Subject: Boxing robot for our catalogue

Hello,

We sell robot kits to schools, university labs and robot clubs. Customers keep asking for a small two-legged boxing humanoid: radio-controlled, with two fists, able to walk, punch, turn at the waist and kick sideways. We expect to sell 300 a year.

It will fight in the 2 kg class, so it must weigh in below that, ready to fight. Standing straight it may be 480 mm tall at most. We want at least 180 mm from shoulder joint to fist tip, and a jab from guard to full stretch within half a second. Its feet should stay flat on the floor as it crouches, and it must stand on one foot for a kick.

A straight punch puts about 25 N on the fist, back along the forearm. A fall on its head puts 100 N on the top. Neither should leave the frame bent. It is used indoors, on mats and classroom floors.

It has to run on the battery we already stock: 11.1 V, 1,500 mAh, 70 x 60 x 20 mm, 145 g, with 60 A protection, an XT60 plug and a balance lead. One charge should last 10 minutes of fighting. A teacher must be able to stop all motion with one switch on the robot.

Clubs break arms and legs. Swapping one should take under 20 minutes with hand tools.

We'd like to sell it for about 1,300 euros, so parts and labour should stay near 650. We are a sheet-metal shop with a laser, a press brake and a small lathe. There is no money for moulds, and two people do all the assembly.

Could you send us a design?

Regards,
Purchasing

The designer's answer:

**Where two kilograms go**

The class limit and the price both come down to how many motors I use. Each joint needs a motor, gearbox, bearings and position sensor. A bus servo brings all four in one case, and one type throughout means one spare and one purchase of 4,500 a year.

I take a 45 x 24 x 34 mm servo of about 57 g: 12 V, 0.8 N m rated, 2.45 N m peak, 360 degrees a second. A jab opens the elbow from 115 to 5 degrees, so it takes 110/360 = 0.31 s at full speed.

Each arm needs shoulder pitch, shoulder roll and elbow. With the waist that makes seven servos. The usual leg has hip roll, three pitch joints and ankle roll, five servos each and 17 in all. The third pitch servo only keeps the foot level, and a linkage can do that. So each leg gets two parallelograms, one above the other, and four servos. The total is 15, or 855 g. That saves two servos, in exchange for 24 small bearings at 0.8 g each and four folded links. The price is that the body can't pitch against the feet. The controller shifts the hips fore and aft by bending thigh and shank unequally.

**Legs that can't fold into a line**

Each link is 72 mm between pivots. Because the body above it doesn't turn, the holding torque is weight x link length x sine of the link's angle. About 1.74 kg (17.1 N) rides above a standing shank, so at 60 degrees it needs 17.1 x 0.072 x 0.87 = 1.07 N m. That is over rated torque and under peak. For a held kick the controller straightens the leg to 35 degrees, which needs 0.71 N m. Using up the full 480 mm of height would allow 100 mm links, and the same crouch would then need 1.48 N m. I stay at 72.

The shank swings to 92 degrees. If front and rear pivots were level, 24 mm apart, the two links would fall in line at 90 degrees and lose control of the foot. I step the pivots by 14 mm in height. The distance between the links is then 24 cos a + 14 sin a, which is still 13 mm at 92 degrees. With the weight on the toe end of the sole, 76 mm ahead of the rear pivot, 18.6 N x 76 mm / 13 mm puts about 110 N into each link.

The servo's own case forms the upper part of each rear link, and a folded channel on its tail reaches the lower pivot. Mounting the servos in the knee would need separate rear links as well. Passive pivots run on flanged 3 x 8 x 3 bearings. Folded forks scatter in width, so each bearing is slipped into its reamed seat from outside and bonded where it stands. The folding error then doesn't load it.

The pivot screw heads stand 27 mm from a leg's middle. With hip axes 25 mm from the centreline they would meet, so the leg hangs 7 mm outside its hip axis. That leaves about 10 mm between them.

For a sideways kick the standing hip carries pelvis, torso and arms (about 1.14 kg at 25 mm) and the other leg (0.375 kg at some 170 mm): roughly 0.9 N m, for less than a second. The sole is 128 x 96 mm and reaches 84 mm outward from the ankle. With all the weight on its outer edge the ankle holds 18.6 N x 84 mm = 1.56 N m. A 1.5 N m servo would give way there.

**Three joints with one disc**

Most joints grip a servo by discs on both faces, in a fork 39.2 mm wide inside. The waist can't: its servo stands between the hip servos with 1 mm on each side, so a fork leg has no room. The shoulder pitch servos are buried in the torso too. These three have a single, taller disc and need help against tipping.

With the upper arm out sideways, a 25 N punch acts 132 mm from the shoulder servo's face. I put an acetal ring of 35 mm diameter round the disc to take the push. The matching pull in the shaft is 25 x 132 / 17.5 = 190 N, or 38 MPa in the M3 centre screw. At the waist an outstretched arm with its forearm upright gives 25 N x 172 mm = 4.3 N m, so about 250 N and 49 MPa. Sheet, disc and ring scatter by 0.25 mm either way. A laminated steel shim, peeled to each measured joint, leaves at most 0.025 mm of play without clamping the ring.

A bracket on a disc centres on the head of the disc's centre screw, in a reamed 8 mm eye. Four M2 screws at about 700 N each hold 4 x 700 x 0.2 x 7 mm = 3.9 N m by friction, above the stall torque. Single discs get eight.

**Sheet, because there are no moulds**

Moulded brackets would need a tool for each shape, and 300 robots a year can't pay for that. The shop already cuts and folds sheet. Folded pieces are 5052-H32 aluminium, which takes an inner radius of one thickness. Flat soles, forearm plates and the backpack base are 6061-T6, which is stronger but likely to crack in such a fold. Most are 2 mm thick; arm brackets and backpack base are 1.5 mm. Eyes and bearing seats are reamed after folding, so they line up.

The torso is a box of floor, chest and back, tied across by a deck above the battery and a hoop on top. For 100 N in the middle of the hoop, with its corners taken as hinges, I get about 160 MPa beside the slot. Landing on the slot's inner end, the same load gives about 190. Yield is typically near 190, but only 160 is guaranteed.

The backpack's cover has bosses, a switch well and a plug pocket, which sheet can't give. It is printed in PA12 powder, again without a mould. The fists are milled foam between two forearm plates, with turned aluminium posts that take the screws' squeeze. Plates as wide as the foam would land their aluminium edges with a punch. So both are sunk into it, and the foam outside their edges grows from 3 mm at the wrist to 5 mm at the tip. Printing and foam milling are ordered out, since the shop has no machine for either.

**Power and leads**

The battery lies across the torso floor on a foam pad, between foam buffers, under one strap. Fifteen stalled servos on a full pack draw 15 x 2.84 = 42.6 A, inside its 60 A protection, and a 40 A fuse sits on the board. The rocker switch lies in a well in the top of the backpack, 1 mm below the rim. It carries only the gate current of the power switch, and opening it cuts every drive.

The board in the backpack carries the radio, and nine fused leads leave it. They run in free loops past the joints. The shank and ankle leads are tied to the rear links, and each arm's splice is tied to its bracket, so a pull on these loops goes partly into a tie.

**Assembly and repair**

Pelvis, torso, backpack, legs and arms go together in that order. An arm or leg comes off by the ten screws of its first two discs. An arm then needs two plugs pulled and one tie cut; a leg needs three plugs and two ties.

**Check against the brief**

- Under 2 kg: to be weighed. I estimate 1.9 kg, and leads could bring it to 1.97.
- Height to 480 mm: met, 424 mm with straight legs.
- Reach of 180 mm: met, 93 + 89 + 27 = 209 mm.
- Jab within 0.5 s: 0.31 s at full servo speed; to be tested under load.
- Feet flat in a crouch: met fore and aft by the linkage. Sideways the ankle servos must level them: the drawn stance leaves the left sole tilted 7 degrees, so its ankle angle has to be corrected, and that leg stretched by about 1 mm to keep the levelled sole on the floor.
- One foot for a kick: to be tested for balance. The torques worked out above are under peak. The sole reaches only 12 mm inward, so the body must lean over it first.
- 25 N punch: frame to be tested. The shoulder servo itself stalls at 2.45 / 0.1005 = 24.4 N with the forearm square to a hanging upper arm, and then gives way. In a wide hook the waist servo gives way at 2.45 / 0.172 = 14 N.
- 100 N on the head: to be tested. The sums above reach the hoop's yield. Stiff corners would relieve it, so it must first be worked out as a frame, and the slot narrowed if that falls short.
- Stocked battery: met. Its 60 mm and two buffers squeezed to 3 mm fill the 66 mm between the walls, and the board has an XT60 socket.
- 10 minutes: about 15 at an estimated 6 A; to be tested.
- One stop switch: met for the drives, which it cuts together. There are no brakes, so the robot then sinks to the floor. The buyer has to say whether that counts as stopped; if not, the legs and arms need brakes.
- Limb swap in 20 minutes: to be timed.
- Mats and classroom floors: grip not shown. The soles are painted aluminium, so they must be tried on both, and given a rubber facing if they slide.
- 300 a year with two assemblers: not shown until a whole build is timed.
- 650 euros: not costed; parts and labour still have to be priced. Two servos fewer, one servo type and no moulds serve it.

Weak spots remain. I don't know the pull rating of the servos' own bearings at the three single-disc joints; the maker must confirm it against the 250 N above. The forearm plates' flat sides and screw heads stay bare, so an arm swung out sideways lands with metal. They need a foam cover before release. Walking, and getting up after a fall, still have to be tried.

design.py (build123d, millimetres) builds the pieces and their assembly, and ends with product, the parts list, where each made piece names the folder of its shop programs. Its other words: bodies: what moves as one, the first standing still; joins: how the copies of a body hold; joints: a tree, each at 0 in the pose drawn; loops: pins that close a linkage; cables: drawn only; order: each copy with the way it comes from, and how far; show: about six seconds of the product at work; yearly: how many are made in a year; spec: the ratings, loads, sizes and flows of such a product; drives: what moves each axis; tools: tool points with their payload; balances: it walks, flies, swims or balances. Part 1 of 2:

FILE: design.py
"""Small boxing humanoid: 15 bus servos in folded aluminium brackets, on parallelogram legs."""
from math import acos, atan2, cos, hypot, pi, sin

from build123d import *


# The robot faces -x; its right side is +y. Every fold has an inner radius of one thickness.
T, THIN = 2, 1.5
M2, M2_FITTED, M2_CLEAR, M25, M25_CLEAR, M3 = 2, 2.15, 2.4, 2.5, 2.9, 3
SUNK = dict(radius=1.25, counter_sink_radius=2.25, counter_sink_angle=90)  # for an ISO 10642 M2 head, whose cone locates the plate without play

# Bus servo: z is its axis, the case's tail points along +x
SERVO_W, SERVO_D, NOSE, TAIL, CASE_R = 24, 34, 12, 33, 3
CASE = SERVO_D / 2
NOSE_ROW, TAIL_ROW, ROW_Y, CASE_THREAD = CASE_R - NOSE, TAIL - CASE_R, SERVO_W / 2 - CASE_R, 6
SEAMS = (-11, 0)
SHAFT_D, DISC_D, DISC_T, DISC_UP, TALL_UP, DISC_PCD, DISC_EYE = 6, 20, 2.3, 2.6, 6, 14, 8
HUB_PLAY, HUB_H, HUB_SUNK, HUB_THREAD = 0.03, 2.6, 1, 5  # the centre screw's head stands in both the disc and the bracket's reamed eye, as their pilot
FORK = CASE + DISC_UP  # half the width over both discs; a fork's legs spring over their chamfers
EAR_R, ARCH_R = DISC_D / 2, DISC_D / 2 + 0.4
SOCKET_X, SOCKET_Y, PLUG_W, PLUG_T, PLUG_IN, PLUG_OUT, SLEEVE_L = 20.5, 8, 9, 4, 4, 5, 8  # the sockets lie along the case's edges
SHORT_PLUG_OUT = 2.5  # on the arms, which take the falls: a plug ends 2.1 below the forearm plate or the yoke's ear, and 3.7 below its screws
PANEL_W, PANEL_L, PANEL_DEEP = 16, 9, 0.4  # sunk in the driven face, opposite the sockets

# Pivot: MF83ZZ flanged bearing, 3 x 8 x 3, with its inner ring 0.4 wider on each side.
# The bare fork slides on first. Each bearing then slips in from outside until its inner ring bears, and is bonded where it stands,
# so the folded widths load no bearing: a fork may be 0.4 too wide or 1 too narrow before a flange or a plate touches.
BEARING_D, BEARING_W, FLANGE_D, FLANGE_T, RING_D, RING_PROUD = 8, 3, 9.2, 0.6, 4.5, 0.4
SEAT_D = BEARING_D + 0.03  # reamed, with room for retaining compound
SEAT = dict(radius=SEAT_D / 2, counter_sink_radius=SEAT_D / 2 + 0.3, counter_sink_angle=90, depth=T)  # with its lead-in
PIVOT_W, PIVOT_GAP = BEARING_W + 2 * RING_PROUD, 0.5
LINK_Y = FORK + T + PIVOT_GAP
BOSS_R = 5.5

# Leg
HIP_Y, HIP_OUT, HIP_DROP, HIP_WEB = 25, 7, 26, 16.5
PIVOT_X, PIVOT_Z, LINK, KNEE_H = 12, 14, 72, 56
ANKLE_IN, ANKLE_DROP, ANKLE_H, ANKLE_TOP = 10.5, 23, 30, -6
KNEE_FRONT, EAR_OUT = -PIVOT_X - 2.5, 24
HIP_BOLTS = [(x, y) for x in (-10, 10) for y in (-10, 10)]
BAR_W, BRIDGE_L, BAR_PITCH = 9, 32, 14
SOLE_L, SOLE_IN, SOLE_OUT = 128, 12, 84
SOLE_BOLTS = [(x, y) for x in (-10, 10) for y in (-5.5, 3.5)]
FOOT_WEB, SOLE_WELL = 8, (12, 23)  # the ankle servo's tail swings past the web and dips into the sole
TIE_X, TIE_Z, TIE_W, TIE_T = 2.3, -44, 1.8, 0.9

# Pelvis: z = 0 on the hip roll axes
PELVIS_W, PELVIS_H = 74, TAIL + T
WAIST_Z = PELVIS_H - CASE
FLOOR_Z = PELVIS_H + TALL_UP

# Thrust bearing at the waist and at each shoulder: an acetal ring stands on the fixed plate, and a laminated steel shim turns on it with the bracket.
# Disc, sheet and ring scatter by 0.25 either way, so each shim is peeled to its own joint, from 1 down to 0.5 at the least, in foils of 0.025.
# That leaves 0 to 0.025 of play: the ring is never clamped, and bears within 0.08 degrees of tilt.
# It takes the push of a tipping load on a whole seat. The pull stays with the servo's shaft: 190 N for the moment of a hook, 38 MPa in its M3 centre screw.
THRUST_D, THRUST_ROOM, THRUST_BORE, THRUST_WEB, THRUST_LEAD = 35, 30, DISC_D + 0.2, 1.5, 0.3
SHIM_T = 0.75  # as peeled for a joint of nominal sizes
THRUST_H = TALL_UP - T - SHIM_T

# Torso: z = 0 under its floor
CHEST_X, BACK_X, TORSO_W, TORSO_H, RIM_H = -37, 33, 77, 68, 10.5
SHOULDER_X, SHOULDER_Z = -13, 53
SHOULDER_FACE = TORSO_W / 2 + T
FLOOR_BOLT_IN, FLOOR_BOLT_Y = 9, 24
DECK_Z, DECK_BOLT_Z, GUARD_BOLT_Z, BOLT_ROW = 33, 39, 61, (-16, 0, 16)
GUARD_H, GUARD_TOP_W, GUARD_W, GUARD_LUG_Y = 104, 21, 37, 26.5
PORT_Y, PORT_Z, PORT_D = 26.5, 37, 10
MIDDLE = (CHEST_X + BACK_X) / 2
BATTERY, PAD = (60, 70, 20), (34, 66, 5)
BUFFER = (70, 24, 4)  # foam before and behind the battery, which squeezes each to 3
RIM_SLOT_W, RIM_SLOT_H, RIM_HOLE_X, RIM_HOLE_Z = 12, 8, 22, 7
CLIP_L, CLIP_FOOT, CLIP_HOOK, CLIP_WALL, CLIP_ROOM, CLIP_MOUTH = 16, 2.5, 6, 1.2, (5.4, 7.6), 3
STRAP_W, STRAP_T, STRAP_TAB = 10, 1, 7
PACK_BOLTS = [(y, z) for y in (-33, 33) for z in (14, 71)]

# Backpack and board; the board's x is the torso's y, its y the torso's z
PACK_W, PACK_LOW, PACK_HIGH, PACK_D, PACK_R, PACK_WALL, PACK_EDGE = 80, 2, 99, 33, 14, 1.6, 12
PACK_X = BACK_X + THIN
BOARD_W, BOARD_H, BOARD_R, BOARD_T, BOARD_Z = 72, 64, 4, 1.6, 40
STANDOFF_D, STANDOFF_H, PILLAR_H = 4.2, 6, 20
BOARD_HOLE_D = 2.7
BOARD_HOLES = [(s * x, y) for x, y in ((30, -5), (9, 27)) for s in (-1, 1)]
BUS_PORTS = {"left hip": (-11, -1), "left shank": (-1, -1), "waist": (9, -1), "right shank": (19, -1), "right hip": (29, -1),
             "left arm": (-29, 1), "left shoulder": (-19, 1), "right shoulder": (19, 1), "right arm": (29, 1)}  # x, edge; one socket for each lead
POWER_PORT, POWER_PROUD = (-24.5, -1), 8  # the battery socket overhangs the board, so that all of its plug stands clear of the cover
SWITCH_PADS, RADIO_AT = ((-9, 10), (-4.4, 10)), (14, 5.5)
BUS_SOCKET, POWER_SOCKET, PORT_DEPTH = (8.4, 8.5, 4.6, 8), (15.5, 18.2, 8.2, 9), 6.5  # Nano-Fit of 3 poles and XT60: width, depth, height, the plug's grip
BUS_PITCH, POWER_PITCH, LATCH_W, LATCH_H = 2.5, 7.2, 3.4, 3.2
POWER_PINS = [(POWER_PORT[0] + s * POWER_PITCH / 2, 16.35 - POWER_PROUD - BOARD_H / 2) for s in (1, -1)]  # minus, plus
PEG_D, PEG_IN, WIRE_HOLE, PIN_HOLE, PLUG_TIGHT = 1.7, 3.2, 1.15, 2.7, 0.02
SWITCH_X, SWITCH_HOLE = 47, (13.1, 19.4)
SWITCH_Z, SWITCH_WELL = PACK_HIGH - 6, (17, 24)  # the rocker lies 1 below the rim of its well, where no fall or fist reaches it
SWITCH_DEEP, TAB, TAB_Y, FLAG_L = 11, (0.8, 4.8, 6), 3.5, 5  # the switch's body, its tabs and their push-on terminals
LEAD_T, POWER_LEAD_D, ANTENNA_Z = 1.5, 3.5, 78
BALANCE_PLUG, BALANCE_BARB = (12.3, 4.1, 7.5), (4, 0.5, 2.5)  # JST XH of 4 poles: width, thickness, length; its barb's width, height, and distance from the nose
POCKET_X, POCKET_Z, POCKET_DEEP, POCKET_WALL, POCKET_PLAY = 36, 24, 5.5, 1.2, 0.2  # the blind socket on the cover's left flank that keeps this plug

# Arm
YOKE_H, YOKE_OUT, YOKE_DOWN, UPPER_ARM = 35, 33, 7.5, 93
BRACKET_W, BRACKET_BOLT, BRACKET_SLOT, SLOT_Z = 30, 9, (12, 5.5), TAIL + 4
SPLICE, SPLICE_R, SPLICE_Z = (3.6, 8, 16), 1, 27  # the arm lead's sleeved splice lies behind the elbow servo's tail, against the bracket's inner leg
NECK, FIST_Z, FIST_R = 25, 89, 27
PLATE_WRIST, PLATE_FIST = EAR_R - 3, FIST_R - 5  # half widths of the forearm plates, whose edges lie that far inside the foam
POSTS = [(0, -44.5), (-13.5, -FIST_Z), (13.5, -FIST_Z)]
POST_D, POST_THREAD, POST_PILOT, POST_CHAMFER = 6, 8, 2.05, 0.5

# The fighting stance, in degrees from straight hanging limbs, and each axis' range
SIDES, OTHER = {"right": 1, "left": -1}, {"right": "left", "left": "right"}
STANCE = {"right": dict(hip=2, thigh=47, shank=60, ankle=0, pitch=-25, roll=11, elbow=95),
          "left": dict(hip=5, thigh=51, shank=55, ankle=0, pitch=-31, roll=27, elbow=103)}
RANGE = dict(waist=(-90, 90), hip=(-10, 80), thigh=(-20, 75), shank=(-20, 92), ankle=(-40, 40), pitch=(-135, 135), roll=(-10, 170), elbow=(0, 130))

X, Y, Z = Vector(1, 0, 0), Vector(0, 1, 0), Vector(0, 0, 1)
UP = (Align.CENTER, Align.CENTER, Align.MIN)
DOWN = (Align.CENTER, Align.CENTER, Align.MAX)


def wrap(*discs):
    """The outline of a band drawn anticlockwise round discs (x, y, r): r = 0 is a corner, r < 0 a hollow."""
    spans = []
    for (x0, y0, r0), (x1, y1, r1) in zip(discs, discs[1:] + discs[:1]):
        spans.append(atan2(y1 - y0, x1 - x0) - acos((r0 - r1) / hypot(x1 - x0, y1 - y0)))
    edges = []
    for k, (x, y, r) in enumerate(discs):
        before, after, (x1, y1, r1) = spans[k - 1], spans[k], discs[(k + 1) % len(discs)]
        turn = (after - before) % (2 * pi) - (2 * pi if r < 0 else 0)
        arc = [Vector(x + r * cos(before + f * turn), y + r * sin(before + f * turn)) for f in (0, 0.5, 1)]
        if r:
            edges.append(Edge.make_three_point_arc(*arc))
        edges.append(Edge.make_line(arc[2], (x1 + r1 * cos(after), y1 + r1 * sin(after))))
    return Face(Wire(edges))


def even_wrap(*half):
    """The same for a shape that is symmetric about x = 0, from the discs of its right half, bottom to top."""
    return wrap(*half, *[(-x, y, r) for x, y, r in reversed(half) if x])


def fold(start, end, u, v, t=T):
    """A right-angle fold about the line start-end, from direction u round to direction v."""
    a, b = Vector(start), Vector(end)
    section = Face(Wire.make_polygon([a + u * t, b + u * t, b + u * 2 * t, a + u * 2 * t]))
    return Solid.revolve(section, 90, Axis(a, u.cross(v)))


def disc_holes(x=0, y=0):
    """What mates with a servo disc: a reamed eye for its pilot, and eight M2 holes on a 14 circle, of which one is drilled close, in one jig with the eye, and clocks the bracket."""
    with BuildSketch() as holes:
        with Locations((x, y)):
            Circle(DISC_EYE / 2)
            with PolarLocations(DISC_PCD / 2, 1, start_angle=45):
                Circle(M2_FITTED / 2)
            with PolarLocations(DISC_PCD / 2, 7, start_angle=90, angular_range=315):
                Circle(M2_CLEAR / 2)
    return holes.sketch


def mouths(spots, toward):
    """The places of holes in a face that looks that way."""
    return Locations(*[Plane(at, z_dir=toward) for at in spots])


def pair(x, y):
    return Locations((-x, y), (x, y))


# ---------------------------------------------------------------- legs

def make_sole():
    end = SOLE_L / 2 - 3
    with BuildPart() as sole:
        with BuildSketch():
            add(even_wrap((end - 10, 3 - SOLE_IN, 3), (end, 1, 3), (end, SOLE_OUT - 8, 3), (end - 5, SOLE_OUT - 3, 3)))
            with pair(29, 54):
                RectangleRounded(48, 38, 8, mode=Mode.SUBTRACT)  # lightening windows
            with pair(41, 13):
                RectangleRounded(24, 24, 8, mode=Mode.SUBTRACT)
            with Locations((0, sum(SOLE_WELL) / 2)):
                RectangleRounded(SERVO_D + 2.4, SOLE_WELL[1] - SOLE_WELL[0], 1, mode=Mode.SUBTRACT)
        extrude(amount=T)
        with mouths([(x, y, 0) for x, y in SOLE_BOLTS], -Z):
            CounterSinkHole(**SUNK)
    return sole.part


def make_foot_bracket():
    low, flat = T - ANKLE_H, FORK - T
    with BuildPart() as bracket:
        with BuildSketch(Plane.YZ.offset(FORK)):
            add(wrap((-EAR_R, low + 2 * T, 0), (EAR_OUT, low + 2 * T, 0), (0, 0, EAR_R)))
            with Locations((EAR_OUT, low)):
                Rectangle(EAR_OUT - FOOT_WEB - T, 2 * T, align=(Align.MAX, Align.MIN))  # stands on the sole
            add(disc_holes(), mode=Mode.SUBTRACT)
        extrude(amount=T)
        add(fold((flat, -EAR_R, low + 2 * T), (flat, FOOT_WEB, low + 2 * T), X, -Z))
        mirror(about=Plane.YZ)
        with BuildSketch(Plane.XY.offset(low)):
            with Locations((0, (FOOT_WEB - EAR_R) / 2)):
                Rectangle(2 * flat, FOOT_WEB + EAR_R)
            with Locations(*SOLE_BOLTS):
                Circle(M2 / 2, mode=Mode.SUBTRACT)
        extrude(amount=T)
    return bracket.part


def make_right_ankle_bracket():
    flat_x, flat_y, relief = CASE - T, FORK - T, 1.5
    cheek, tab, rise, drop = flat_x - relief, flat_y - relief, ANKLE_TOP + T, ANKLE_TOP - 2 * T
    bolt_y, bolt_z = TAIL_ROW - ANKLE_IN, ROW_Y - ANKLE_DROP
    with BuildPart() as bracket:
        with BuildSketch(Plane.XZ.offset(FORK)):
            add(wrap((-cheek, rise, 0), (cheek, rise, 0), (PIVOT_X + 2.5, 0.5, 3), (PIVOT_X, PIVOT_Z, BOSS_R), (-PIVOT_X - 1, 1, 4.5)))
            with Locations((-PIVOT_X, 0)):
                Circle(M3 / 2, mode=Mode.SUBTRACT)
        extrude(amount=T)
        with mouths([(PIVOT_X, -FORK - T, PIVOT_Z)], -Y):
            CounterSinkHole(**SEAT)
        add(fold((-cheek, -flat_y, rise), (cheek, -flat_y, rise), -Y, -Z))
        mirror(about=Plane.XZ)
        for s in (1, -1):
            with BuildSketch(Plane.YZ.offset(s * CASE)):
                add(even_wrap((bolt_y, bolt_z, 3.2), (tab, drop, 0)))
                with Locations((-ANKLE_IN, -ANKLE_DROP)):
                    Circle(ARCH_R, mode=Mode.SUBTRACT)
                if s > 0:
                    with Locations((SOCKET_X - ANKLE_IN, SOCKET_Y - ANKLE_DROP - 0.5)):
                        RectangleRounded(PLUG_W + 7, PLUG_T + 7, 3)
                        RectangleRounded(PLUG_W + 2.4, PLUG_T + 2.4, 0.5, mode=Mode.SUBTRACT)  # the plug stands 3 out of this frame, to be pinched
                with pair(bolt_y, bolt_z):
                    Circle(M2_CLEAR / 2, mode=Mode.SUBTRACT)
            extrude(amount=s * T)
            add(fold((s * flat_x, -tab, drop), (s * flat_x, tab, drop), X * s, Z))
        with BuildSketch(Plane.XY.offset(ANKLE_TOP - T)):
            Rectangle(2 * flat_x, 2 * tab)
            Rectangle(2 * cheek, 2 * flat_y)
            RectangleRounded(16, 20, 4, mode=Mode.SUBTRACT)
        extrude(amount=T)
    return bracket.part


def make_left_ankle_bracket():
    with BuildPart() as bracket:
        mirror(make_right_ankle_bracket(), about=Plane.XZ)
    return bracket.part


def make_front_link():
    flat, top, low = LINK_Y - T, (BRIDGE_L - LINK) / 2, (-BRIDGE_L - LINK) / 2
    with BuildPart() as link:
        with BuildSketch(Plane.XZ.offset(LINK_Y)):
            with Locations((0, -LINK / 2)):
                Rectangle(BAR_W, LINK)
                with GridLocations(0, BAR_PITCH, 1, 4):
                    Circle(M2_CLEAR / 2, mode=Mode.SUBTRACT)
            with Locations((0, 0), (0, -LINK)):
                Circle(BOSS_R)
        extrude(amount=T)
        with mouths([(0, -LINK_Y - T, z) for z in (0, -LINK)], -Y):
            CounterSinkHole(**SEAT)
        add(fold((-BAR_W / 2, -flat, low), (-BAR_W / 2, -flat, top), -Y, -X))
        mirror(about=Plane.XZ)
        with BuildSketch(Plane.YZ.offset(-BAR_W / 2 - T)):
            with Locations((0, -LINK / 2)):
                Rectangle(2 * flat, BRIDGE_L)
                RectangleRounded(30, 13, 5, mode=Mode.SUBTRACT)
        extrude(amount=-T)
    return link.part


def make_rear_link():
    flat, back, top, low = CASE - T, SERVO_W / 2 - T, -TAIL - 3, -TAIL - 19
    with BuildPart() as link:
        with BuildSketch(Plane.XZ.offset(CASE)):
            add(wrap((0, -LINK, BOSS_R), (back, low - T, 0), (back, top + T, 0), (ROW_Y, -TAIL_ROW, 3.2), (0, -TAIL_ROW + 2, 4), (-ROW_Y, -TAIL_ROW, 3.2)))
            with Locations((0, -LINK)):
                Circle(M3 / 2, mode=Mode.SUBTRACT)
            with Locations((0, TIE_Z), (2 * TIE_X, TIE_Z)):
                Circle(M2_CLEAR / 2, mode=Mode.SUBTRACT)  # for a cable tie
        extrude(amount=T)
        with mouths([(x, -CASE - T, -TAIL_ROW) for x in (-ROW_Y, ROW_Y)], -Y):
            CounterSinkHole(**SUNK, depth=T)
        add(fold((back, -flat, low), (back, -flat, top), -Y, X))
        mirror(about=Plane.XZ)
        with BuildSketch(Plane.YZ.offset(back + T)):
            with Locations((0, (top + low) / 2)):
                Rectangle(2 * flat, top - low)
        extrude(amount=T)
    return link.part


def make_knee():
    flat, front, top, low = FORK - T, KNEE_FRONT, -PIVOT_Z, PIVOT_Z - KNEE_H
    with BuildPart() as knee:
        with BuildSketch(Plane.XZ.offset(FORK)):
            add(wrap((-PIVOT_X, -KNEE_H, BOSS_R), (-2, low - 8, -3), (PIVOT_X, low, EAR_R), (PIVOT_X + 10, low + 14, -5), (PIVOT_X, top, BOSS_R), (-PIVOT_X, 0, BOSS_R)))
            with Locations((front, -KNEE_H / 2)):
                Rectangle(2 * BOSS_R, top - low, align=(Align.MAX, Align.CENTER), mode=Mode.SUBTRACT)
            with Locations((front - 2.5, top + T / 2), (front - 2.5, low - T / 2)):
                SlotOverall(8, T, mode=Mode.SUBTRACT)  # fold reliefs
            with Locations((-2.5, -22)):
                SlotOverall(22, 9, rotation=90, mode=Mode.SUBTRACT)
            add(disc_holes(PIVOT_X, low), mode=Mode.SUBTRACT)
            with Locations((-PIVOT_X, 0), (-PIVOT_X, -KNEE_H)):
                Circle(M3 / 2, mode=Mode.SUBTRACT)
        extrude(amount=T)
        with mouths([(PIVOT_X, -FORK - T, top)], -Y):
            CounterSinkHole(**SEAT)
        add(fold((front, -flat, low), (front, -flat, top), -Y, -X))
        mirror(about=Plane.XZ)
        with BuildSketch(Plane.YZ.offset(front - T)):
            with Locations((0, -KNEE_H / 2)):
                Rectangle(2 * flat, top - low)
                RectangleRounded(27, 10, 3, mode=Mode.SUBTRACT)
        extrude(amount=-T)
    return knee.part


def make_hip_cheeks():
    flat, half, drop = FORK - T, PIVOT_X + BOSS_R, -HIP_WEB - 3 * T
    with BuildPart() as cheeks:
        with BuildSketch(Plane.XZ.offset(FORK)):
            add(wrap((half, drop, 0), (-half, drop, 0), (-PIVOT_X, -HIP_DROP, BOSS_R), (-1.5, -HIP_DROP - 5, -3), (PIVOT_X, -HIP_DROP - PIVOT_Z, EAR_R)))
            add(disc_holes(PIVOT_X, -HIP_DROP - PIVOT_Z), mode=Mode.SUBTRACT)
            with Locations((-PIVOT_X, -HIP_DROP)):
                Circle(M3 / 2, mode=Mode.SUBTRACT)
        extrude(amount=T)
        add(fold((-half, -flat, drop), (half, -flat, drop), -Y, Z))
        mirror(about=Plane.XZ)
        with BuildSketch(Plane.XY.offset(drop + T)):
            Rectangle(2 * half, 2 * flat)
            Circle(6, mode=Mode.SUBTRACT)
        extrude(amount=T)
        with mouths([(x, y, drop + T) for x, y in HIP_BOLTS], -Z):
            CounterSinkHole(**SUNK, depth=T)
    return cheeks.part


def make_hip_yoke():
    flat, rise = FORK - T, T - HIP_WEB
    with BuildPart() as yoke:
        with BuildSketch(Plane.YZ.offset(FORK)):
            add(wrap((-EAR_R, rise, 0), (EAR_OUT, rise, 0), (EAR_OUT - 8, -7.5, 6), (0, 0, EAR_R)))
            add(disc_holes(), mode=Mode.SUBTRACT)
            with Locations((EAR_OUT - 10, -9)):
                Circle(M2_CLEAR / 2, mode=Mode.SUBTRACT)
        extrude(amount=T)
        add(fold((flat, -EAR_R, rise), (flat, EAR_OUT, rise), X, -Z))
        mirror(about=Plane.YZ)
        with BuildSketch(Plane.XY.offset(-HIP_WEB - T)):
            with Locations((0, HIP_OUT)):
                Rectangle(2 * flat, EAR_OUT + EAR_R)
                Circle(6, mode=Mode.SUBTRACT)
                with Locations(*HIP_BOLTS):
                    Circle(M2 / 2, mode=Mode.SUBTRACT)
        extrude(amount=T)
    return yoke.part


# ---------------------------------------------------------------- pelvis

def make_pelvis_front():
    low, half = WAIST_Z - CASE + T, SERVO_W / 2
    with BuildPart() as front:
        with BuildSketch(Plane.YZ.offset(-CASE)):
            add(even_wrap((half, low, 0), (half, low + 3, 0), (PELVIS_W / 2, low + 3, 0), (PELVIS_W / 2, PELVIS_H, 0)))
            with pair(HIP_Y, 0):
                Circle(ARCH_R + 0.6, mode=Mode.SUBTRACT)
            with pair(HIP_Y, SOCKET_X):
                RectangleRounded(PANEL_W - 3, PANEL_L, 1, mode=Mode.SUBTRACT)
        extrude(amount=-T)
        with mouths([(-CASE - T, s * HIP_Y + y, TAIL_ROW) for s in (1, -1) for y in (-ROW_Y, ROW_Y)], -X):
            CounterSinkHole(**SUNK, depth=T)
        add(fold((T - CASE, -half, low), (T - CASE, half, low), -X, -Z))
        with BuildSketch(Plane.XY.offset(low - T)):
            add(wrap((T - CASE, -half, 0), (NOSE_ROW + 2, 2 - half, 2), (NOSE_ROW + 2, half - 2, 2), (T - CASE, half, 0)))
            with Locations((NOSE_ROW, -ROW_Y), (NOSE_ROW, ROW_Y)):
                Circle(M2_CLEAR / 2, mode=Mode.SUBTRACT)
        extrude(amount=-T)
    return front.part


def make_pelvis_top():
    flat, half, inner, drop = CASE - T, PELVIS_W / 2, HIP_Y - SERVO_W / 2, PELVIS_H - T
    with BuildPart() as top:
        with BuildSketch(Plane.XY.offset(PELVIS_H)):
            with Locations((-T, 0)):
                Rectangle(SERVO_D, PELVIS_W)
            add(wrap((flat, T - inner, 0), (TAIL_ROW, -ROW_Y, 3.2), (TAIL_ROW, ROW_Y, 3.2), (flat, inner - T, 0)))  # tail over the waist servo
            with Locations((flat, T / 2 - inner), (flat, inner - T / 2)):
                SlotOverall(4, T, mode=Mode.SUBTRACT)
            Circle(ARCH_R, mode=Mode.SUBTRACT)
            with Locations(*[(x, y) for x in (NOSE_ROW, TAIL_ROW) for y in (-ROW_Y, ROW_Y)]):
                Circle(M2_CLEAR / 2, mode=Mode.SUBTRACT)
        extrude(amount=T)
        for s in (1, -1):  # a tab behind each hip servo
            add(fold((flat, s * inner, drop), (flat, s * half, drop), X, Z))
            with BuildSketch(Plane.YZ.offset(CASE)):
                with Locations((s * HIP_Y, 0)):
                    add(even_wrap((SERVO_W / 2 - 2, TAIL_ROW - 1.5, 2), (SERVO_W / 2, drop, 0)))
            extrude(amount=T)
            with mouths([(CASE + T, s * HIP_Y + y, TAIL_ROW) for y in (-ROW_Y, ROW_Y)], X):
                CounterSinkHole(**SUNK, depth=T)
    return top.part


def make_thrust_ring():  # centred by the disc, with room for the case screws under it
    bore, room, out, step, lead = THRUST_BORE / 2, THRUST_ROOM / 2, THRUST_D / 2, THRUST_H - THRUST_WEB, THRUST_LEAD
    with BuildPart() as ring:
        with BuildSketch(Plane.XZ):
            Polygon((room, 0), (out - lead, 0), (out, lead), (out, THRUST_H), (bore, THRUST_H), (bore, step + lead), (bore + lead, step), (room, step), align=None)
        revolve(axis=Axis.Z)
    return ring.part


# ---------------------------------------------------------------- torso

def floor_bolts():
    return [(x, y) for x in (CHEST_X + FLOOR_BOLT_IN, BACK_X - FLOOR_BOLT_IN) for y in (-FLOOR_BOLT_Y, FLOOR_BOLT_Y)]


def make_torso_floor():
    length, flat = BACK_X - CHEST_X - 2 * T - 1, TORSO_W / 2 - 2 * T
    with BuildPart() as floor:
        with BuildSketch(Plane.XZ.offset(flat + T)):
            with Locations((MIDDLE, 0)):
                add(even_wrap((length / 2, 2 * T, 0), (length / 2 - 2, RIM_H - 2, 2)))
                with pair(RIM_HOLE_X, RIM_HOLE_Z):
                    Circle(M2 / 2, mode=Mode.SUBTRACT)
        extrude(amount=T)
        add(fold((MIDDLE - length / 2, -flat, 2 * T), (MIDDLE + length / 2, -flat, 2 * T), -Y, -Z))
        mirror(about=Plane.XZ)
        with BuildSketch():
            with Locations((MIDDLE, 0)):
                Rectangle(length, 2 * flat)
            add(disc_holes(), mode=Mode.SUBTRACT)
            with Locations(*floor_bolts()):
                Circle(M2_CLEAR / 2, mode=Mode.SUBTRACT)
        extrude(amount=T)
        with Locations((MIDDLE, flat, 0), (MIDDLE, -flat, 0)):
            Box(RIM_SLOT_W, 20, RIM_SLOT_H, align=UP, mode=Mode.SUBTRACT)  # the rim's slot runs on through the fold
    return floor.part


def torso_wall(x, way, row, lugs):
    """Chest or back: its outer face at x, with flanges folded toward 'way' onto the floor and over a row of servo holes."""
    half, foot, inside, tangent = TORSO_W / 2, TORSO_W / 2 - 2 * T - 0.5, x + way * T, x + way * 2 * T
    low, bolt = SHOULDER_Z - SERVO_W / 2, SHOULDER_X + row
    tip = SHOULDER_X + NOSE_ROW + 3.45 - way * 0.25  # the chest's flange and the back's meet here, 0.5 apart
    with BuildPart() as wall:
        with BuildSketch(Plane.XZ.offset(SHOULDER_FACE)):
            with Locations((SHOULDER_X, SHOULDER_Z)):
                Circle(THRUST_D / 2)  # between them they make a whole seat for the thrust ring
            with Locations((tip + way * THRUST_D / 2, SHOULDER_Z)):
                Rectangle(THRUST_D, 2 * THRUST_D, mode=Mode.SUBTRACT)
            with Locations(((tangent + tip) / 2, (low + TORSO_H) / 2)):
                Rectangle(abs(tip - tangent), TORSO_H - low)
            with Locations((SHOULDER_X, SHOULDER_Z)):
                Circle(ARCH_R, mode=Mode.SUBTRACT)
                if lugs:
                    Rectangle(ARCH_R, 2 * ARCH_R, align=(Align.MAX, Align.CENTER), mode=Mode.SUBTRACT)  # the back's flange slides on past the disc
            with Locations((bolt, SHOULDER_Z - ROW_Y), (bolt, SHOULDER_Z + ROW_Y)):
                Circle(M2_CLEAR / 2, mode=Mode.SUBTRACT)
        extrude(amount=T)
        add(fold((tangent, -half, low), (tangent, -half, TORSO_H), -Y, X * -way))
        mirror(about=Plane.XZ)
        with BuildSketch(Plane.YZ.offset(inside)):
            with Locations((0, (TORSO_H + 3 * T) / 2)):
                Rectangle(TORSO_W, TORSO_H - 3 * T)
            with pair(PORT_Y, PORT_Z):
                Circle(PORT_D / 2, mode=Mode.SUBTRACT)
            if lugs:
                with pair(half - 9, TORSO_H):
                    RectangleRounded(18, 34, 8)
                with pair(half - 9, TORSO_H + 9):
                    Circle(2.5, mode=Mode.SUBTRACT)
                with Locations(*PACK_BOLTS):
                    Circle(M2 / 2, mode=Mode.SUBTRACT)
        extrude(amount=-way * T)
        add(fold((tangent, -foot, 3 * T), (tangent, foot, 3 * T), X * -way, -Z))
        with BuildSketch(Plane.XY.offset(T)):
            with Locations((tangent + way * 4.25, 0)):
                Rectangle(8.5, 2 * foot)
            with Locations(*floor_bolts()):
                Circle(M2 / 2, mode=Mode.SUBTRACT)
        extrude(amount=T)
        with mouths([(x, y, z) for y in BOLT_ROW for z in (DECK_BOLT_Z, GUARD_BOLT_Z)], X * -way):
            CounterSinkHole(**SUNK, depth=T)
    return wall.part


def make_chest_plate():
    return torso_wall(CHEST_X, 1, NOSE_ROW, lugs=False)


def make_back_plate():
    return torso_wall(BACK_X, -1, TAIL_ROW, lugs=True)


def make_battery_deck():  # about the torso's middle
    flat, half, rise = (BACK_X - CHEST_X) / 2 - 3 * T, BOLT_ROW[-1] + 4, DECK_Z + 2 * T
    with BuildPart() as deck:
        with BuildSketch(Plane.YZ.offset(flat + T)):
            add(even_wrap((half, rise, 0), (half - 2, DECK_BOLT_Z + 1.5, 2)))
            with Locations(*[(y, DECK_BOLT_Z) for y in BOLT_ROW]):
                Circle(M2 / 2, mode=Mode.SUBTRACT)
        extrude(amount=T)
        add(fold((flat, -half, rise), (flat, half, rise), X, -Z))
        mirror(about=Plane.YZ)
        with BuildSketch(Plane.XY.offset(DECK_Z)):
            RectangleRounded(2 * flat, TORSO_W - 2, 3)
            with GridLocations(26, 34, 2, 2):
                RectangleRounded(18, 26, 4, mode=Mode.SUBTRACT)
        extrude(amount=T)
    return deck.part


def make_top_guard():  # about the torso's middle
    flat, drop, half = (BACK_X - CHEST_X) / 2 - 3 * T, GUARD_H - 2 * T, GUARD_TOP_W / 2
    with BuildPart() as guard:
        with BuildSketch(Plane.YZ.offset(flat + T)):
            add(even_wrap((GUARD_W / 2, TORSO_H, 0), (GUARD_W / 2 - 6.5, TORSO_H + 10, 6), (half, drop, 0)))
            add(even_wrap((GUARD_LUG_Y, GUARD_BOLT_Z, 4), (GUARD_LUG_Y + 4, TORSO_H, 0)))
            with pair(GUARD_LUG_Y, TORSO_H):
                SlotOverall(14, 8, rotation=90)
            with pair(GUARD_LUG_Y, TORSO_H + 3):
                Circle(M25 / 2 + 0.1, mode=Mode.SUBTRACT)
            with Locations((0, TORSO_H + 5)):
                RectangleRounded(21, 8, 1, mode=Mode.SUBTRACT)
            pane = wrap((2.5, TORSO_H + 14, 1), (9.5, TORSO_H + 14, 1), (4, TORSO_H + 24, 2.5))
            add([pane, pane.mirror(Plane.YZ)], mode=Mode.SUBTRACT)
            with Locations(*[(y, GUARD_BOLT_Z) for y in BOLT_ROW]):
                Circle(M2 / 2, mode=Mode.SUBTRACT)
        extrude(amount=T)
        add(fold((flat, -half, drop), (flat, half, drop), X, Z))
        mirror(about=Plane.YZ)
        with BuildSketch(Plane.XY.offset(GUARD_H - T)):
            Rectangle(2 * flat, GUARD_TOP_W)
            with Locations((-11, 0)):
                SlotOverall(18, 9, mode=Mode.SUBTRACT)
        extrude(amount=T)
    return guard.part


def pack_outline(inset=0):
    r, side = PACK_R - inset, PACK_W / 2 - PACK_R
    return even_wrap((side, PACK_LOW + PACK_R, r), (side, PACK_HIGH - 27, r), (side - 9, PACK_HIGH - PACK_R, r))


def board_holes():
    return [(x, y + BOARD_Z) for x, y in BOARD_HOLES]


def make_backpack_base():  # x, y: the torso's y, z
    with BuildPart() as base:
        with BuildSketch():
            add(pack_outline())
            with Locations((0, BOARD_Z - 5)):
                RectangleRounded(46, 50, 6, mode=Mode.SUBTRACT)
            with Locations(*PACK_BOLTS):
                Circle(M2_CLEAR / 2, mode=Mode.SUBTRACT)
            with Locations(*board_holes()):
                Circle(STANDOFF_D / 2, mode=Mode.SUBTRACT)
        extrude(amount=THIN)
    return base.part


def make_backpack():  # x, y: the torso's y, z; its rim on z = 0
    seat, well = STANDOFF_H - THIN + BOARD_T + PILLAR_H, (Align.CENTER, Align.MIN, Align.CENTER)
    wide, thick, outward = BALANCE_PLUG[0] + 2 * POCKET_PLAY, BALANCE_PLUG[1] + POCKET_PLAY, (Align.MAX, Align.CENTER, Align.MIN)
    with BuildPart() as room:
        extrude(pack_outline(PACK_WALL), amount=PACK_D - PACK_WALL)
        fillet(room.edges().group_by(Axis.Z)[-1], PACK_EDGE - PACK_WALL)
        with Locations(*[(x, y, seat) for x, y in board_holes()]):
            Cylinder(4.3, PACK_D, align=UP, mode=Mode.SUBTRACT)  # leaves the four bosses
        with Locations((0, SWITCH_Z - PACK_WALL, SWITCH_X - PACK_X)):
            Box(SWITCH_WELL[1] + 2 * PACK_WALL, PACK_R, SWITCH_WELL[0] + 2 * PACK_WALL, align=well, mode=Mode.SUBTRACT)  # and the well's walls
    with BuildPart() as cover:
        extrude(pack_outline(), amount=PACK_D)
        fillet(cover.edges().group_by(Axis.Z)[-1], PACK_EDGE)
        add(room.part, mode=Mode.SUBTRACT)
        with Locations(*[(x, y, PACK_D) for x, y in board_holes()]):
            CounterBoreHole(1.5, 2.7, PACK_D - seat - 2, depth=PACK_D - seat)
        with Locations((0, SWITCH_Z, SWITCH_X - PACK_X)):
            Box(SWITCH_WELL[1], PACK_R, SWITCH_WELL[0], align=well, mode=Mode.SUBTRACT)
            Box(SWITCH_HOLE[1], 4 * PACK_WALL, SWITCH_HOLE[0], mode=Mode.SUBTRACT)  # KCD1 rocker switch opening
        with BuildSketch(Plane.XZ.offset(-PACK_LOW - 8)):
            RectangleRounded(BOARD_W - 3, 31, 2)  # way out for the battery socket and the leg leads
        extrude(amount=10, mode=Mode.SUBTRACT)
        with BuildSketch(Plane.XZ.offset(14 - PACK_HIGH)):
            with pair(BUS_PORTS["right arm"][0] - 1, 0):
                RectangleRounded(12, 26, 4)  # ways out for the arm and shoulder leads
        extrude(amount=-16, mode=Mode.SUBTRACT)
        for s in (1, -1):  # each flank has a sunk panel, and a short rib above it
            with BuildSketch(Plane.YZ.offset(s * PACK_W / 2)):
                with Locations((39, 11.5)):
                    RectangleRounded(42, 15, 2)
            extrude(amount=-s * 0.5, mode=Mode.SUBTRACT)
            with BuildSketch(Plane.YZ.offset(s * PACK_W / 2)):
                with Locations((66.5, 14)):
                    SlotOverall(10, 5)
            extrude(amount=s)
        with Locations((-PACK_W / 2, POCKET_Z, POCKET_X - PACK_X)):  # the pocket for the balance plug, with a window for its barb
            with Locations((PACK_WALL, 0, 0)):
                Box(PACK_WALL + thick + POCKET_WALL, wide + 2 * POCKET_WALL, POCKET_DEEP + POCKET_WALL, align=outward)
            Box(thick, wide, POCKET_DEEP, align=outward, mode=Mode.SUBTRACT)
            with Locations((0, 0, POCKET_DEEP - BALANCE_BARB[2] - 1)):
                Box(2 * thick, BALANCE_BARB[0] + 2 * POCKET_PLAY, 2, align=outward, mode=Mode.SUBTRACT)
        with BuildSketch(Plane.XY.offset(PACK_D)):
            with Locations((0, BOARD_Z - 8)):
                with GridLocations(0, 6, 1, 4):
                    SlotOverall(28, 2.5)  # vents, which also let the buzzer out
        extrude(amount=-2 * PACK_WALL, mode=Mode.SUBTRACT)
    return cover.part


def make_controller_board():
    with BuildPart() as board:
        with BuildSketch():
            RectangleRounded(BOARD_W, BOARD_H, BOARD_R)
            with Locations(*BOARD_HOLES):
                Circle(BOARD_HOLE_D / 2, mode=Mode.SUBTRACT)
            with Locations(*[(x, edge * (BOARD_H / 2 - PEG_IN)) for x, edge in BUS_PORTS.values()]), pair(BUS_PITCH, 0):
                Circle(PEG_D / 2, mode=Mode.SUBTRACT)
            with Locations(*SWITCH_PADS):
                Circle(WIRE_HOLE / 2, mode=Mode.SUBTRACT)
            with Locations(*POWER_PINS):
                Circle(PIN_HOLE / 2, mode=Mode.SUBTRACT)
        extrude(amount=BOARD_T)
    return board.part


def make_battery_pad():  # keeps the battery off the waist screws
    with BuildPart() as pad:
        with BuildSketch():
            RectangleRounded(*PAD[:2], 4)
            with Locations((-MIDDLE, 0)):
                Circle(DISC_D / 2, mode=Mode.SUBTRACT)
        extrude(amount=PAD[2])
    return pad.part


def make_battery_buffer():
    with BuildPart() as buffer:
        with BuildSketch():
            RectangleRounded(*BUFFER[:2], 4)
        extrude(amount=BUFFER[2])
    return buffer.part


def make_lead_clip():  # y = 0 on the rim's outer face, x = 0 on its screw; the battery's leads snap in from above
    (wide, high), end = CLIP_ROOM, -CLIP_L + 4
    with BuildPart() as clip:
        with BuildSketch(Plane.YZ.offset(end)):
            with Locations((-CLIP_FOOT, -CLIP_WALL)):
                Rectangle(CLIP_FOOT + T, RIM_H + CLIP_WALL, align=Align.MIN)
            with Locations((0, 0)):
                RectangleRounded(2 * RIM_H, 2 * RIM_H, 2 * T, align=Align.MIN, mode=Mode.SUBTRACT)  # its toe lies under the rim's fold, and keeps it from turning
        extrude(amount=CLIP_L)
        with BuildSketch(Plane.YZ.offset(end)):
            with Locations((-CLIP_FOOT - wide / 2, high / 2)):
                RectangleRounded(wide + 2 * CLIP_WALL, high + 2 * CLIP_WALL, 1 + CLIP_WALL)
                RectangleRounded(wide, high, 1, mode=Mode.SUBTRACT)
            with Locations((-CLIP_FOOT, high / 2)):
                Polygon((0, 0), (0, high), (-CLIP_MOUTH - 1, high), (-CLIP_MOUTH, high / 2), (-CLIP_MOUTH, 0), align=None, mode=Mode.SUBTRACT)
        extrude(amount=CLIP_HOOK)
        with mouths([(0, -CLIP_FOOT, RIM_HOLE_Z)], -Y):
            CounterSinkHole(**SUNK, depth=CLIP_FOOT)
    return clip.part


# ---------------------------------------------------------------- arms

def make_shoulder_yoke():  # y = 0 on the pitch disc
    flat, half = FORK - T, YOKE_H / 2
    with BuildPart() as yoke:
        with BuildSketch(Plane.YZ.offset(FORK)):
            add(wrap((2 * T, half, 0), (2 * T, -half, 0), (YOKE_OUT, -YOKE_DOWN, EAR_R)))
            add(disc_holes(YOKE_OUT, -YOKE_DOWN), mode=Mode.SUBTRACT)
        extrude(amount=T)
        add(fold((flat, 2 * T, -half), (flat, 2 * T, half), X, -Y))
        mirror(about=Plane.YZ)
        with BuildSketch(Plane.XZ):
            Rectangle(2 * flat, YOKE_H)
            add(disc_holes(), mode=Mode.SUBTRACT)
        extrude(amount=-T)
    return yoke.part


def make_arm_bracket():  # z = 0 on its servo's axis
    flat, web = CASE - THIN, -UPPER_ARM / 2
    with BuildPart() as bracket:
        with BuildSketch(Plane.YZ.offset(CASE)):
            add(even_wrap((BRACKET_W / 2, web + 2 * THIN, 0), (ROW_Y, -TAIL_ROW, 3.2)))
            with Locations((0, -SLOT_Z)):
                RectangleRounded(*BRACKET_SLOT, 2, mode=Mode.SUBTRACT)
        extrude(amount=THIN)
        with mouths([(CASE + THIN, y, -TAIL_ROW) for y in (-ROW_Y, ROW_Y)], X):
            CounterSinkHole(**SUNK, depth=THIN)
        add(fold((flat, -BRACKET_W / 2, web + 2 * THIN), (flat, BRACKET_W / 2, web + 2 * THIN), X, -Z, THIN))
        mirror(about=Plane.YZ)
        with BuildSketch(Plane.XY.offset(web)):
            Rectangle(2 * flat, BRACKET_W)
            Circle(4, mode=Mode.SUBTRACT)
            with Locations((0, -BRACKET_BOLT), (0, BRACKET_BOLT)):
                Circle(M2 / 2, mode=Mode.SUBTRACT)  # tapped for the two screws of the bracket that crosses it
        extrude(amount=THIN)
        with mouths([(x, 0, web + THIN) for x in (-BRACKET_BOLT, BRACKET_BOLT)], Z):
            CounterSinkHole(**SUNK, depth=THIN)
    return bracket.part


def glove_outline(wrist=EAR_R, fist=FIST_R):
    """The teardrop from the wrist to the round of the fist, from its half widths there."""
    with BuildSketch() as glove:
        with BuildLine():
            Line((-wrist, -NECK), (wrist, -NECK))
            TangentArc((wrist, -NECK), (fist, -FIST_Z), tangent=(0, -1))
            ThreePointArc((fist, -FIST_Z), (0, -FIST_Z - fist), (-fist, -FIST_Z))
            TangentArc((-wrist, -NECK), (-fist, -FIST_Z), tangent=(0, -1))
        make_face()
        fillet(glove.vertices().group_by(Axis.Y)[0], 12)
    return glove.sketch


def make_forearm_plate():
    with BuildPart() as plate:
        with BuildSketch():
            add(glove_outline(PLATE_WRIST, PLATE_FIST))
            add(even_wrap((PLATE_WRIST, -NECK, 0), (0, 0, EAR_R)))
            add(disc_holes(), mode=Mode.SUBTRACT)
            add(even_wrap((3.5, -22, 1), (0, -16, 4.5)), mode=Mode.SUBTRACT)
            add(even_wrap((0, -35.5, 4.5), (3.5, -28, 1)), mode=Mode.SUBTRACT)
            add(even_wrap((7.5, -62, 1), (0, -52, 2.5)), mode=Mode.SUBTRACT)
            add(even_wrap((9, -75.5, 4), (8.5, -68.5, 2.5)), mode=Mode.SUBTRACT)
            with pair(12.5, -98):
                Circle(3.5, mode=Mode.SUBTRACT)
            with Locations((0, -103)):
                Circle(5, mode=Mode.SUBTRACT)
            with Locations(*POSTS):
                Circle(M25_CLEAR / 2, mode=Mode.SUBTRACT)
        extrude(amount=T)
    return plate.part


def make_fist():  # z = 0 under one plate; both plates are sunk in it, so that its foam covers their edges
    with BuildPart() as fist:
        with BuildSketch(Plane.XY.offset(-T)):
            add(glove_outline())
            with Locations(*POSTS):
                Circle(POST_D / 2, mode=Mode.SUBTRACT)
        extrude(amount=2 * (FORK + T))
        with BuildSketch(Plane.XY.offset(-T), Plane.XY.offset(2 * FORK)):
            add(glove_outline(PLATE_WRIST, PLATE_FIST))
        extrude(amount=T, mode=Mode.SUBTRACT)
    return fist.part


def make_fist_post():  # takes the screws' squeeze off the foam
    with BuildPart() as post:
        Cylinder(POST_D / 2, 2 * FORK, align=UP)
        chamfer(post.edges().filter_by(GeomType.CIRCLE), POST_CHAMFER)
        with Locations(Plane.XY.offset(2 * FORK), Plane((0, 0, 0), z_dir=-Z)):
            Hole(M25 / 2, POST_THREAD)
            Hole(POST_PILOT / 2, POST_THREAD + 2)
    return post.part


# ---------------------------------------------------------------- bought parts

def case_holes():
    return [(x, y) for x in (NOSE_ROW, TAIL_ROW) for y in (-ROW_Y, ROW_Y)]


def plug_outline(tight=0):
    with BuildSketch() as outline:
        Rectangle(PLUG_W + tight, PLUG_T + tight)
        with Locations((-PLUG_W / 2, 0)):
            Rectangle(1.2, 2)  # key
    return outline.sketch


def make_servo_case():
    with BuildPart() as case:
        with BuildSketch(Plane(((TAIL - NOSE) / 2, 0, 0))):
            RectangleRounded(NOSE + TAIL, SERVO_W, CASE_R)
        extrude(amount=CASE, both=True)
        chamfer(case.edges().group_by(Axis.Z)[0] + case.edges().group_by(Axis.Z)[-1], 0.5)
        with BuildSketch(*[Plane(((TAIL - NOSE) / 2, 0, z)) for z in SEAMS]):
            RectangleRounded(NOSE + TAIL + 2, SERVO_W + 2, CASE_R)
            RectangleRounded(NOSE + TAIL - 0.6, SERVO_W - 0.6, CASE_R - 0.3, mode=Mode.SUBTRACT)
        extrude(amount=0.4, mode=Mode.SUBTRACT)
        Cylinder(SHAFT_D / 2 + 0.03, SERVO_D, mode=Mode.SUBTRACT)
        with Locations(*[Plane((x, y, s * CASE), z_dir=Z * s) for x, y in case_holes() for s in (1, -1)]):
            Hole(M2 / 2, CASE_THREAD)
        with BuildSketch(Plane.XY.offset(-CASE)):
            with Locations((SOCKET_X, -SOCKET_Y), (SOCKET_X, SOCKET_Y)):
                add(plug_outline())
        extrude(amount=PLUG_IN, mode=Mode.SUBTRACT)
        with mouths([(SOCKET_X + 2, 0, -CASE)], -Z):
            Hole(1, PANEL_DEEP)  # the status lamp's window
        with BuildSketch(Plane((SOCKET_X, 0, CASE))):
            RectangleRounded(PANEL_L, PANEL_W, 1)
        extrude(amount=-PANEL_DEEP, mode=Mode.SUBTRACT)
    return case.part


def make_painted_servo_case():
    return make_servo_case()


def servo_output(height, idler):
    """The shaft with its driven disc, and the idler disc if it has one; each is recessed for the head of its centre screw."""
    thick = height - DISC_UP + DISC_T
    with BuildPart() as output:
        with Locations((0, 0, CASE + height)):
            Cylinder(DISC_D / 2, thick, align=DOWN)
        chamfer(output.edges().group_by(Axis.Z)[-1], 0.5 if idler else THRUST_LEAD)
        with Locations((0, 0, CASE + height - thick)):
            Cylinder(SHAFT_D / 2, CASE + height - thick if idler else SERVO_D, align=DOWN)
            Cylinder(SHAFT_D / 2 + 1.5, height - thick, align=DOWN)
        with Locations((0, 0, CASE + height)):
            with PolarLocations(DISC_PCD / 2, 8):
                Hole(M2 / 2, thick)
            CounterBoreHole(M3 / 2, DISC_EYE / 2, HUB_SUNK, depth=HUB_SUNK + HUB_THREAD + 1)
        if idler:
            mirror(about=Plane.XY)
    return output.part


def make_servo_output():
    return servo_output(DISC_UP, idler=True)


def make_single_servo_output():
    return servo_output(TALL_UP, idler=False)


def make_thrust_shim():  # centred by the disc
    with BuildPart() as shim:
        Cylinder(THRUST_D / 2, SHIM_T, align=UP)
        Hole(THRUST_BORE / 2)
    return shim.part


def make_hub_screw():
    with BuildPart() as part:
        Cylinder((DISC_EYE - HUB_PLAY) / 2, HUB_H, align=UP)
        chamfer(part.edges().filter_by(GeomType.CIRCLE), 0.3)
        Cylinder(M3 / 2, HUB_THREAD, align=DOWN)
        with BuildSketch(Plane.XY.offset(HUB_H)):
            RegularPolygon(1, 6, major_radius=False)
        extrude(amount=-1.6, mode=Mode.SUBTRACT)
    return part.part


def make_bearing_outer_ring():  # z = 0 on the inner ring's inner end
    with BuildPart() as ring:
        with Locations((0, 0, RING_PROUD)):
            Cylinder(BEARING_D / 2, BEARING_W, align=UP)
        with Locations((0, 0, RING_PROUD + BEARING_W)):
            Cylinder(FLANGE_D / 2, FLANGE_T, align=DOWN)
        Hole(RING_D / 2 + 0.03)
    return ring.part


def make_bearing_inner_ring():
    with BuildPart() as ring:
        Cylinder(RING_D / 2, PIVOT_W, align=UP)
        Hole(M3 / 2)
    return ring.part


def screw(d, length, head, high, top, key=0):
    """A pan or button head screw; key is its hexagon socket, else it has a cross recess."""
    with BuildPart() as part:
        with BuildSketch(Plane.XZ):
            with BuildLine():
                Polyline((top / 2, high), (0, high), (0, -length), (0.38 * d, -length), (d / 2, 0.12 * d - length), (d / 2, 0), (head / 2, 0), (head / 2, 0.25 if key else 0.65))
                RadiusArc((top / 2, high), (head / 2, 0.25 if key else 0.65), head / 2)
            make_face()
        revolve(axis=Axis.Z)
        with BuildSketch(Plane.XY.offset(high)):
            if key:
                RegularPolygon(key / 2, 6, major_radius=False)
            else:
                Rectangle(d, 0.5)
                Rectangle(0.5, d)
        extrude(amount=-0.6 * high, mode=Mode.SUBTRACT)
    return part.part


def make_small_screw():
    return screw(M2, 3, 4, 1.6, 2.4)


def make_short_screw():
    return screw(M2, 4, 4, 1.6, 2.4)


def make_case_screw():
    return screw(M2, 6, 4, 1.6, 2.4)


def make_button_screw():
    return screw(M25, 8, 4.7, 1.4, 1.9, key=1.5)


def make_pivot_screw():
    return screw(M3, 8, 5.7, 1.65, 2.4, key=2)


def sunk_screw(length):
    with BuildPart() as part:
        with BuildSketch(Plane.XZ):
            Polygon((0, 0), (0, -length), (0.8, -length), (1, 0.2 - length), (1, -1.24), (2.24, 0), align=None)
        revolve(axis=Axis.Z)
        with BuildSketch():
            RegularPolygon(0.65, 6, major_radius=False)
        extrude(amount=-0.9, mode=Mode.SUBTRACT)
    return part.part


def make_sunk_screw():
    return sunk_screw(4)


def make_sunk_case_screw():
    return sunk_screw(6)


def make_pivot_nut():
    with BuildPart() as part:
        with BuildSketch():
            RegularPolygon(5.5 / 2, 6, major_radius=False)
            Circle(M3 / 2, mode=Mode.SUBTRACT)
        extrude(amount=1.5)
    return part.part


def make_standoff():
    with BuildPart() as part:
        Cylinder(STANDOFF_D / 2, STANDOFF_H, align=UP)
        Hole(M25 / 2)
    return part.part


def make_pillar():
    with BuildPart() as part:
        with BuildSketch():
            RegularPolygon(2.5, 6, major_radius=False)
        extrude(amount=PILLAR_H)
        Cylinder(M25 / 2, 6, align=DOWN)
        with Locations((0, 0, PILLAR_H)):
            Hole(M25 / 2, 8)
    return part.part


def make_battery():
    with BuildPart() as pack:
        Box(*BATTERY, align=UP)
        fillet(pack.edges(), 2.5)
    return pack.part

def make_battery_strap():  # along the battery, over both of its open ends and through the rims' slots; it closes outside, on the left end
    low, corner, rim = T + PAD[2], BATTERY[1] / 2 - 2.5, TORSO_W / 2
    high = low + BATTERY[2] - 2.5
    with BuildPart() as strap:
        with BuildSketch(Plane.YZ):
            add(even_wrap((corner, low + 2.5, 2.5 + STRAP_T), (rim, RIM_SLOT_H, STRAP_T), (rim, RIM_H, STRAP_T), (corner, high, 2.5 + STRAP_T)))
            add(wrap((-rim - STRAP_T, RIM_H, STRAP_T), (-corner - STRAP_T, high - 2, 2.5), (-corner - STRAP_T, high, 2.5 + STRAP_T)))  # the overlap
            with Locations((-BATTERY[1] / 2 - 2 * STRAP_T - STRAP_TAB / 4, high + 1)):
                SlotOverall(STRAP_TAB, STRAP_T, rotation=-45)  # its pull tab, above the leads
            add(even_wrap((corner, low + 2.5, 2.5), (rim, RIM_SLOT_H, 0), (rim, RIM_H, 0), (corner, high, 2.5)), mode=Mode.SUBTRACT)
        extrude(amount=STRAP_W / 2, both=True)
    return strap.part


def make_main_switch():
    with BuildPart() as switch:
        Box(21, 15, 2, align=UP)
        Box(19, 12.7, SWITCH_DEEP, align=DOWN)
        with BuildSketch(Plane.XZ):
            Polygon((-8.3, 2), (8.3, 2), (8.3, 5), (0, 3.2), (-8.3, 3), align=None)
        extrude(amount=5, both=True)
        with Locations((-TAB_Y, 0, -SWITCH_DEEP), (TAB_Y, 0, -SWITCH_DEEP)):
            Box(*TAB, align=DOWN)
    return switch.part


def make_switch_terminal():  # z = 0 at the root of its tab, its lead leaves along x
    with BuildPart() as terminal:
        with Locations((FLAG_L, 0, -0.5)):
            Box(FLAG_L + TAB[1] / 2 + 1, 3, TAB[2] + 0.5, align=(Align.MAX, Align.CENTER, Align.MAX))
        Box(TAB[1], TAB[0] - PLUG_TIGHT, TAB[2] + 0.2, align=DOWN, mode=Mode.SUBTRACT)
    return terminal.part


def tie_round(bundle, head):
    """A cable tie drawn tight round that outline; its head stands at that place, and points along the place's -y."""
    with BuildPart() as tie:
        with BuildSketch() as room:
            add(bundle)
        with BuildSketch() as band:
            add(offset(room.sketch, TIE_T, mode=Mode.PRIVATE))
            with Locations(head):
                Rectangle(3.5, 3, align=(Align.CENTER, Align.MAX))
            add(room.sketch, mode=Mode.SUBTRACT)
        extrude(band.sketch, amount=TIE_W / 2, both=True)
    return tie.part


def make_cable_tie():  # through a rear link's two holes and over the lead; y = 0 on its outer face
    near, far = TIE_T / 2, 2 * TIE_X - TIE_T / 2
    return tie_round(wrap((far, -T, 0), (far, 0, 0), (TIE_X, LEAD_T / 2, LEAD_T / 2), (near, 0, 0), (near, -T, 0)), Pos(TIE_X, -T))


def make_splice_tie():  # through the arm bracket's slot, round its rear edge and the splice; x, y: the upper arm's
    slot, edge, r = BRACKET_SLOT[0] / 2, BRACKET_W / 2 - 1, SPLICE_R
    near, far, inner = SERVO_W / 2 + r, SERVO_W / 2 + SPLICE[0] - r, CASE - SPLICE[1] + r
    bundle = wrap((slot, CASE + THIN, 0), (slot, CASE, 0), (near, inner, r), (far, inner, r), (far, CASE - r, r), (edge, CASE + THIN, 0))
    return tie_round(bundle, Location(((slot + near) / 2, (CASE + inner) / 2 - r / 2, 0), -50))


def make_lead_splice():  # its three leads leave at z = 0, so that a pull on one goes into the sleeve and its tie
    with BuildPart() as splice:
        with BuildSketch():
            RectangleRounded(*SPLICE[:2], SPLICE_R)
        extrude(amount=SPLICE[2])
    return splice.part


def servo_plug(proud):  # z = 0 on the case's face
    with BuildPart() as plug:
        with BuildSketch(Plane.XY.offset(-PLUG_IN)):
            add(plug_outline(PLUG_TIGHT))
        extrude(amount=PLUG_IN + proud)
    return plug.part


def make_servo_plug():
    return servo_plug(PLUG_OUT)


def make_short_plug():
    return servo_plug(SHORT_PLUG_OUT)


def make_branch_plug():  # the lead runs on through a splice in the sleeve, so that the contacts carry only their own servo's current
    with BuildPart() as plug:
        add(make_servo_plug())
        with BuildSketch(Plane.XY.offset(PLUG_OUT)):
            SlotOverall(PLUG_W - 1, PLUG_T - 0.4)
        extrude(amount=SLEEVE_L)
    return plug.part


def port_key(size, tight=0):
    """The keyed outline of a board plug's nose."""
    w, h = (size[0] + tight) / 2 - 0.7, (size[2] + tight) / 2 - 0.7
    return wrap((-w, -h, 0), (w, -h, 0), (w, h - 1, 0), (w - 1, h, 0), (-w, h, 0))


def port_socket(size):  # its mouth on z = 0
    with BuildPart() as socket:
        Box(size[0], size[2], size[1], align=DOWN)
        extrude(port_key(size), amount=-PORT_DEPTH, mode=Mode.SUBTRACT)
    return socket.part


def port_plug(size):
    with BuildPart() as plug:
        Box(size[0], size[2], size[3], align=UP)
        extrude(port_key(size, PLUG_TIGHT), amount=-PORT_DEPTH)
    return plug.part


def make_bus_socket():
    top = BUS_SOCKET[2] / 2
    with BuildPart() as socket:
        add(port_socket(BUS_SOCKET))
        with BuildSketch(Plane.YZ):
            Polygon((top, -1), (top, -3.5), (top + 1, -3.5), align=None)  # the latch's ramp
        extrude(amount=LATCH_W / 2 - 0.5, both=True)
    return socket.part


def make_bus_plug():  # its latch is drawn without the hook
    top, grip = BUS_SOCKET[2] / 2, BUS_SOCKET[3]
    with BuildPart() as plug:
        add(port_plug(BUS_SOCKET))
        with BuildSketch(Plane.YZ):
            Polygon((top, 1), (top + 1.2, 1), (top + 1.2, -5), (top + 2.2, -5), (top + 2.2, 2), (top + LATCH_H, grip - 1), (top + LATCH_H - 1, grip - 1), (top + 1.2, 2.5), (top, 2.5), align=None)
        extrude(amount=LATCH_W / 2, both=True)
    return plug.part


def make_power_socket():
    return port_socket(POWER_SOCKET)


def make_power_plug():  # its cap turns the leads out sideways
    return port_plug(POWER_SOCKET)


def make_balance_plug():  # z = 0 on its nose, y = 0 on its plain face
    (wide, thick, long), (barb_w, barb_h, barb_z) = BALANCE_PLUG, BALANCE_BARB
    with BuildPart() as plug:
        Box(wide, thick, long, align=(Align.CENTER, Align.MIN, Align.MIN))
        chamfer(plug.edges().group_by(Axis.Z)[0], 0.4)
        with BuildSketch(Plane.YZ):
            Polygon((thick, barb_z - 0.9), (thick + barb_h, barb_z + 0.3), (thick, barb_z + 0.9), align=None)
        extrude(amount=barb_w / 2, both=True)
    return plug.part


def make_antenna():
    with BuildPart() as antenna:
        Box(30, 8, 0.4, align=DOWN)
    return antenna.part


# ---------------------------------------------------------------- the links' frames in the stance

def leg_frames(side):
    s, a = SIDES[side], STANCE[side]
    hip = Pos(0, s * HIP_Y, 0) * Rot(s * a["hip"], 0, 0) * Pos(0, s * HIP_OUT, 0)
    thigh_link = hip * Pos(-PIVOT_X, 0, -HIP_DROP) * Rot(0, a["thigh"], 0)
    knee = thigh_link * Pos(0, 0, -LINK) * Rot(0, -a["thigh"], 0) * Pos(PIVOT_X, 0, 0)
    shank_link = knee * Pos(-PIVOT_X, 0, -KNEE_H) * Rot(0, -a["shank"], 0)
    ankle = shank_link * Pos(0, 0, -LINK) * Rot(0, a["shank"], 0) * Pos(PIVOT_X, 0, 0)
    return {"hip": hip, "thigh": hip * Pos(PIVOT_X, 0, -HIP_DROP - PIVOT_Z) * Rot(0, a["thigh"], 0), "thigh link": thigh_link,
            "knee": knee, "shank": knee * Pos(PIVOT_X, 0, PIVOT_Z - KNEE_H) * Rot(0, -a["shank"], 0), "shank link": shank_link,
            "ankle": ankle, "foot": ankle * Pos(0, -s * ANKLE_IN, -ANKLE_DROP) * Rot(s * a["ankle"], 0, 0)}


def arm_frames(side):
    s, a = SIDES[side], STANCE[side]
    shoulder = Pos(SHOULDER_X, s * (SHOULDER_FACE + TALL_UP), FLOOR_Z + SHOULDER_Z) * Rot(0, a["pitch"], 0)
    arm = shoulder * Pos(0, s * YOKE_OUT, -YOKE_DOWN) * Rot(s * a["roll"], 0, 0)
    return {"shoulder": shoulder, "upper arm": arm, "forearm": arm * Pos(0, 0, -UPPER_ARM) * Rot(0, a["elbow"], 0)}


frames = {"pelvis": Pos(0, 0, ANKLE_H) * leg_frames("right")["foot"].inverse()}  # the right sole lies flat on the floor
frames["torso"] = frames["pelvis"] * Pos(0, 0, FLOOR_Z)
frames |= {f"{side} {link}": frames["pelvis"] * at for side in SIDES for link, at in (leg_frames(side) | arm_frames(side)).items()}

# ---------------------------------------------------------------- where each copy stands, and how it gets there

places, bodies = {}, {body: [] for body in frames}
joins, joints, loops, drives, cables, tools = [], [], [], [], [], []


def point(body, at):
    return [round(v, 4) for v in (frames[body] * Pos(*at)).position]


def way(body, toward):
    return [round(v, 6) for v in (frames[body] * Pos(*toward)).position - frames[body].position]


def facing(at, toward, x_dir=None):
    return Plane(origin=at, x_dir=x_dir, z_dir=toward).location


def place(piece, body, at=Location(), within=None):
    """One more copy on that body, at a place in the frame of the link 'within' (its own, if none is named)."""
    places.setdefault(piece, []).append(frames[within or body] * at)
    bodies[body].append(f"{piece}-{len(places[piece])}")
    return bodies[body][-1]


def put(names, body=None, toward=None, travel=30):
    return {"put": names if isinstance(names, list) else [names]} | ({"from": way(body, toward), "travel": travel} if body else {})


def group(name, steps, body, toward, travel):
    return [{"group": name, "steps": steps}, put("@" + name, body, toward, travel)]


def fasten(piece, body, spots, toward, travel=10, within=None):
    return put([place(piece, body, facing(at, toward), within) for at in spots], within or body, toward, travel)
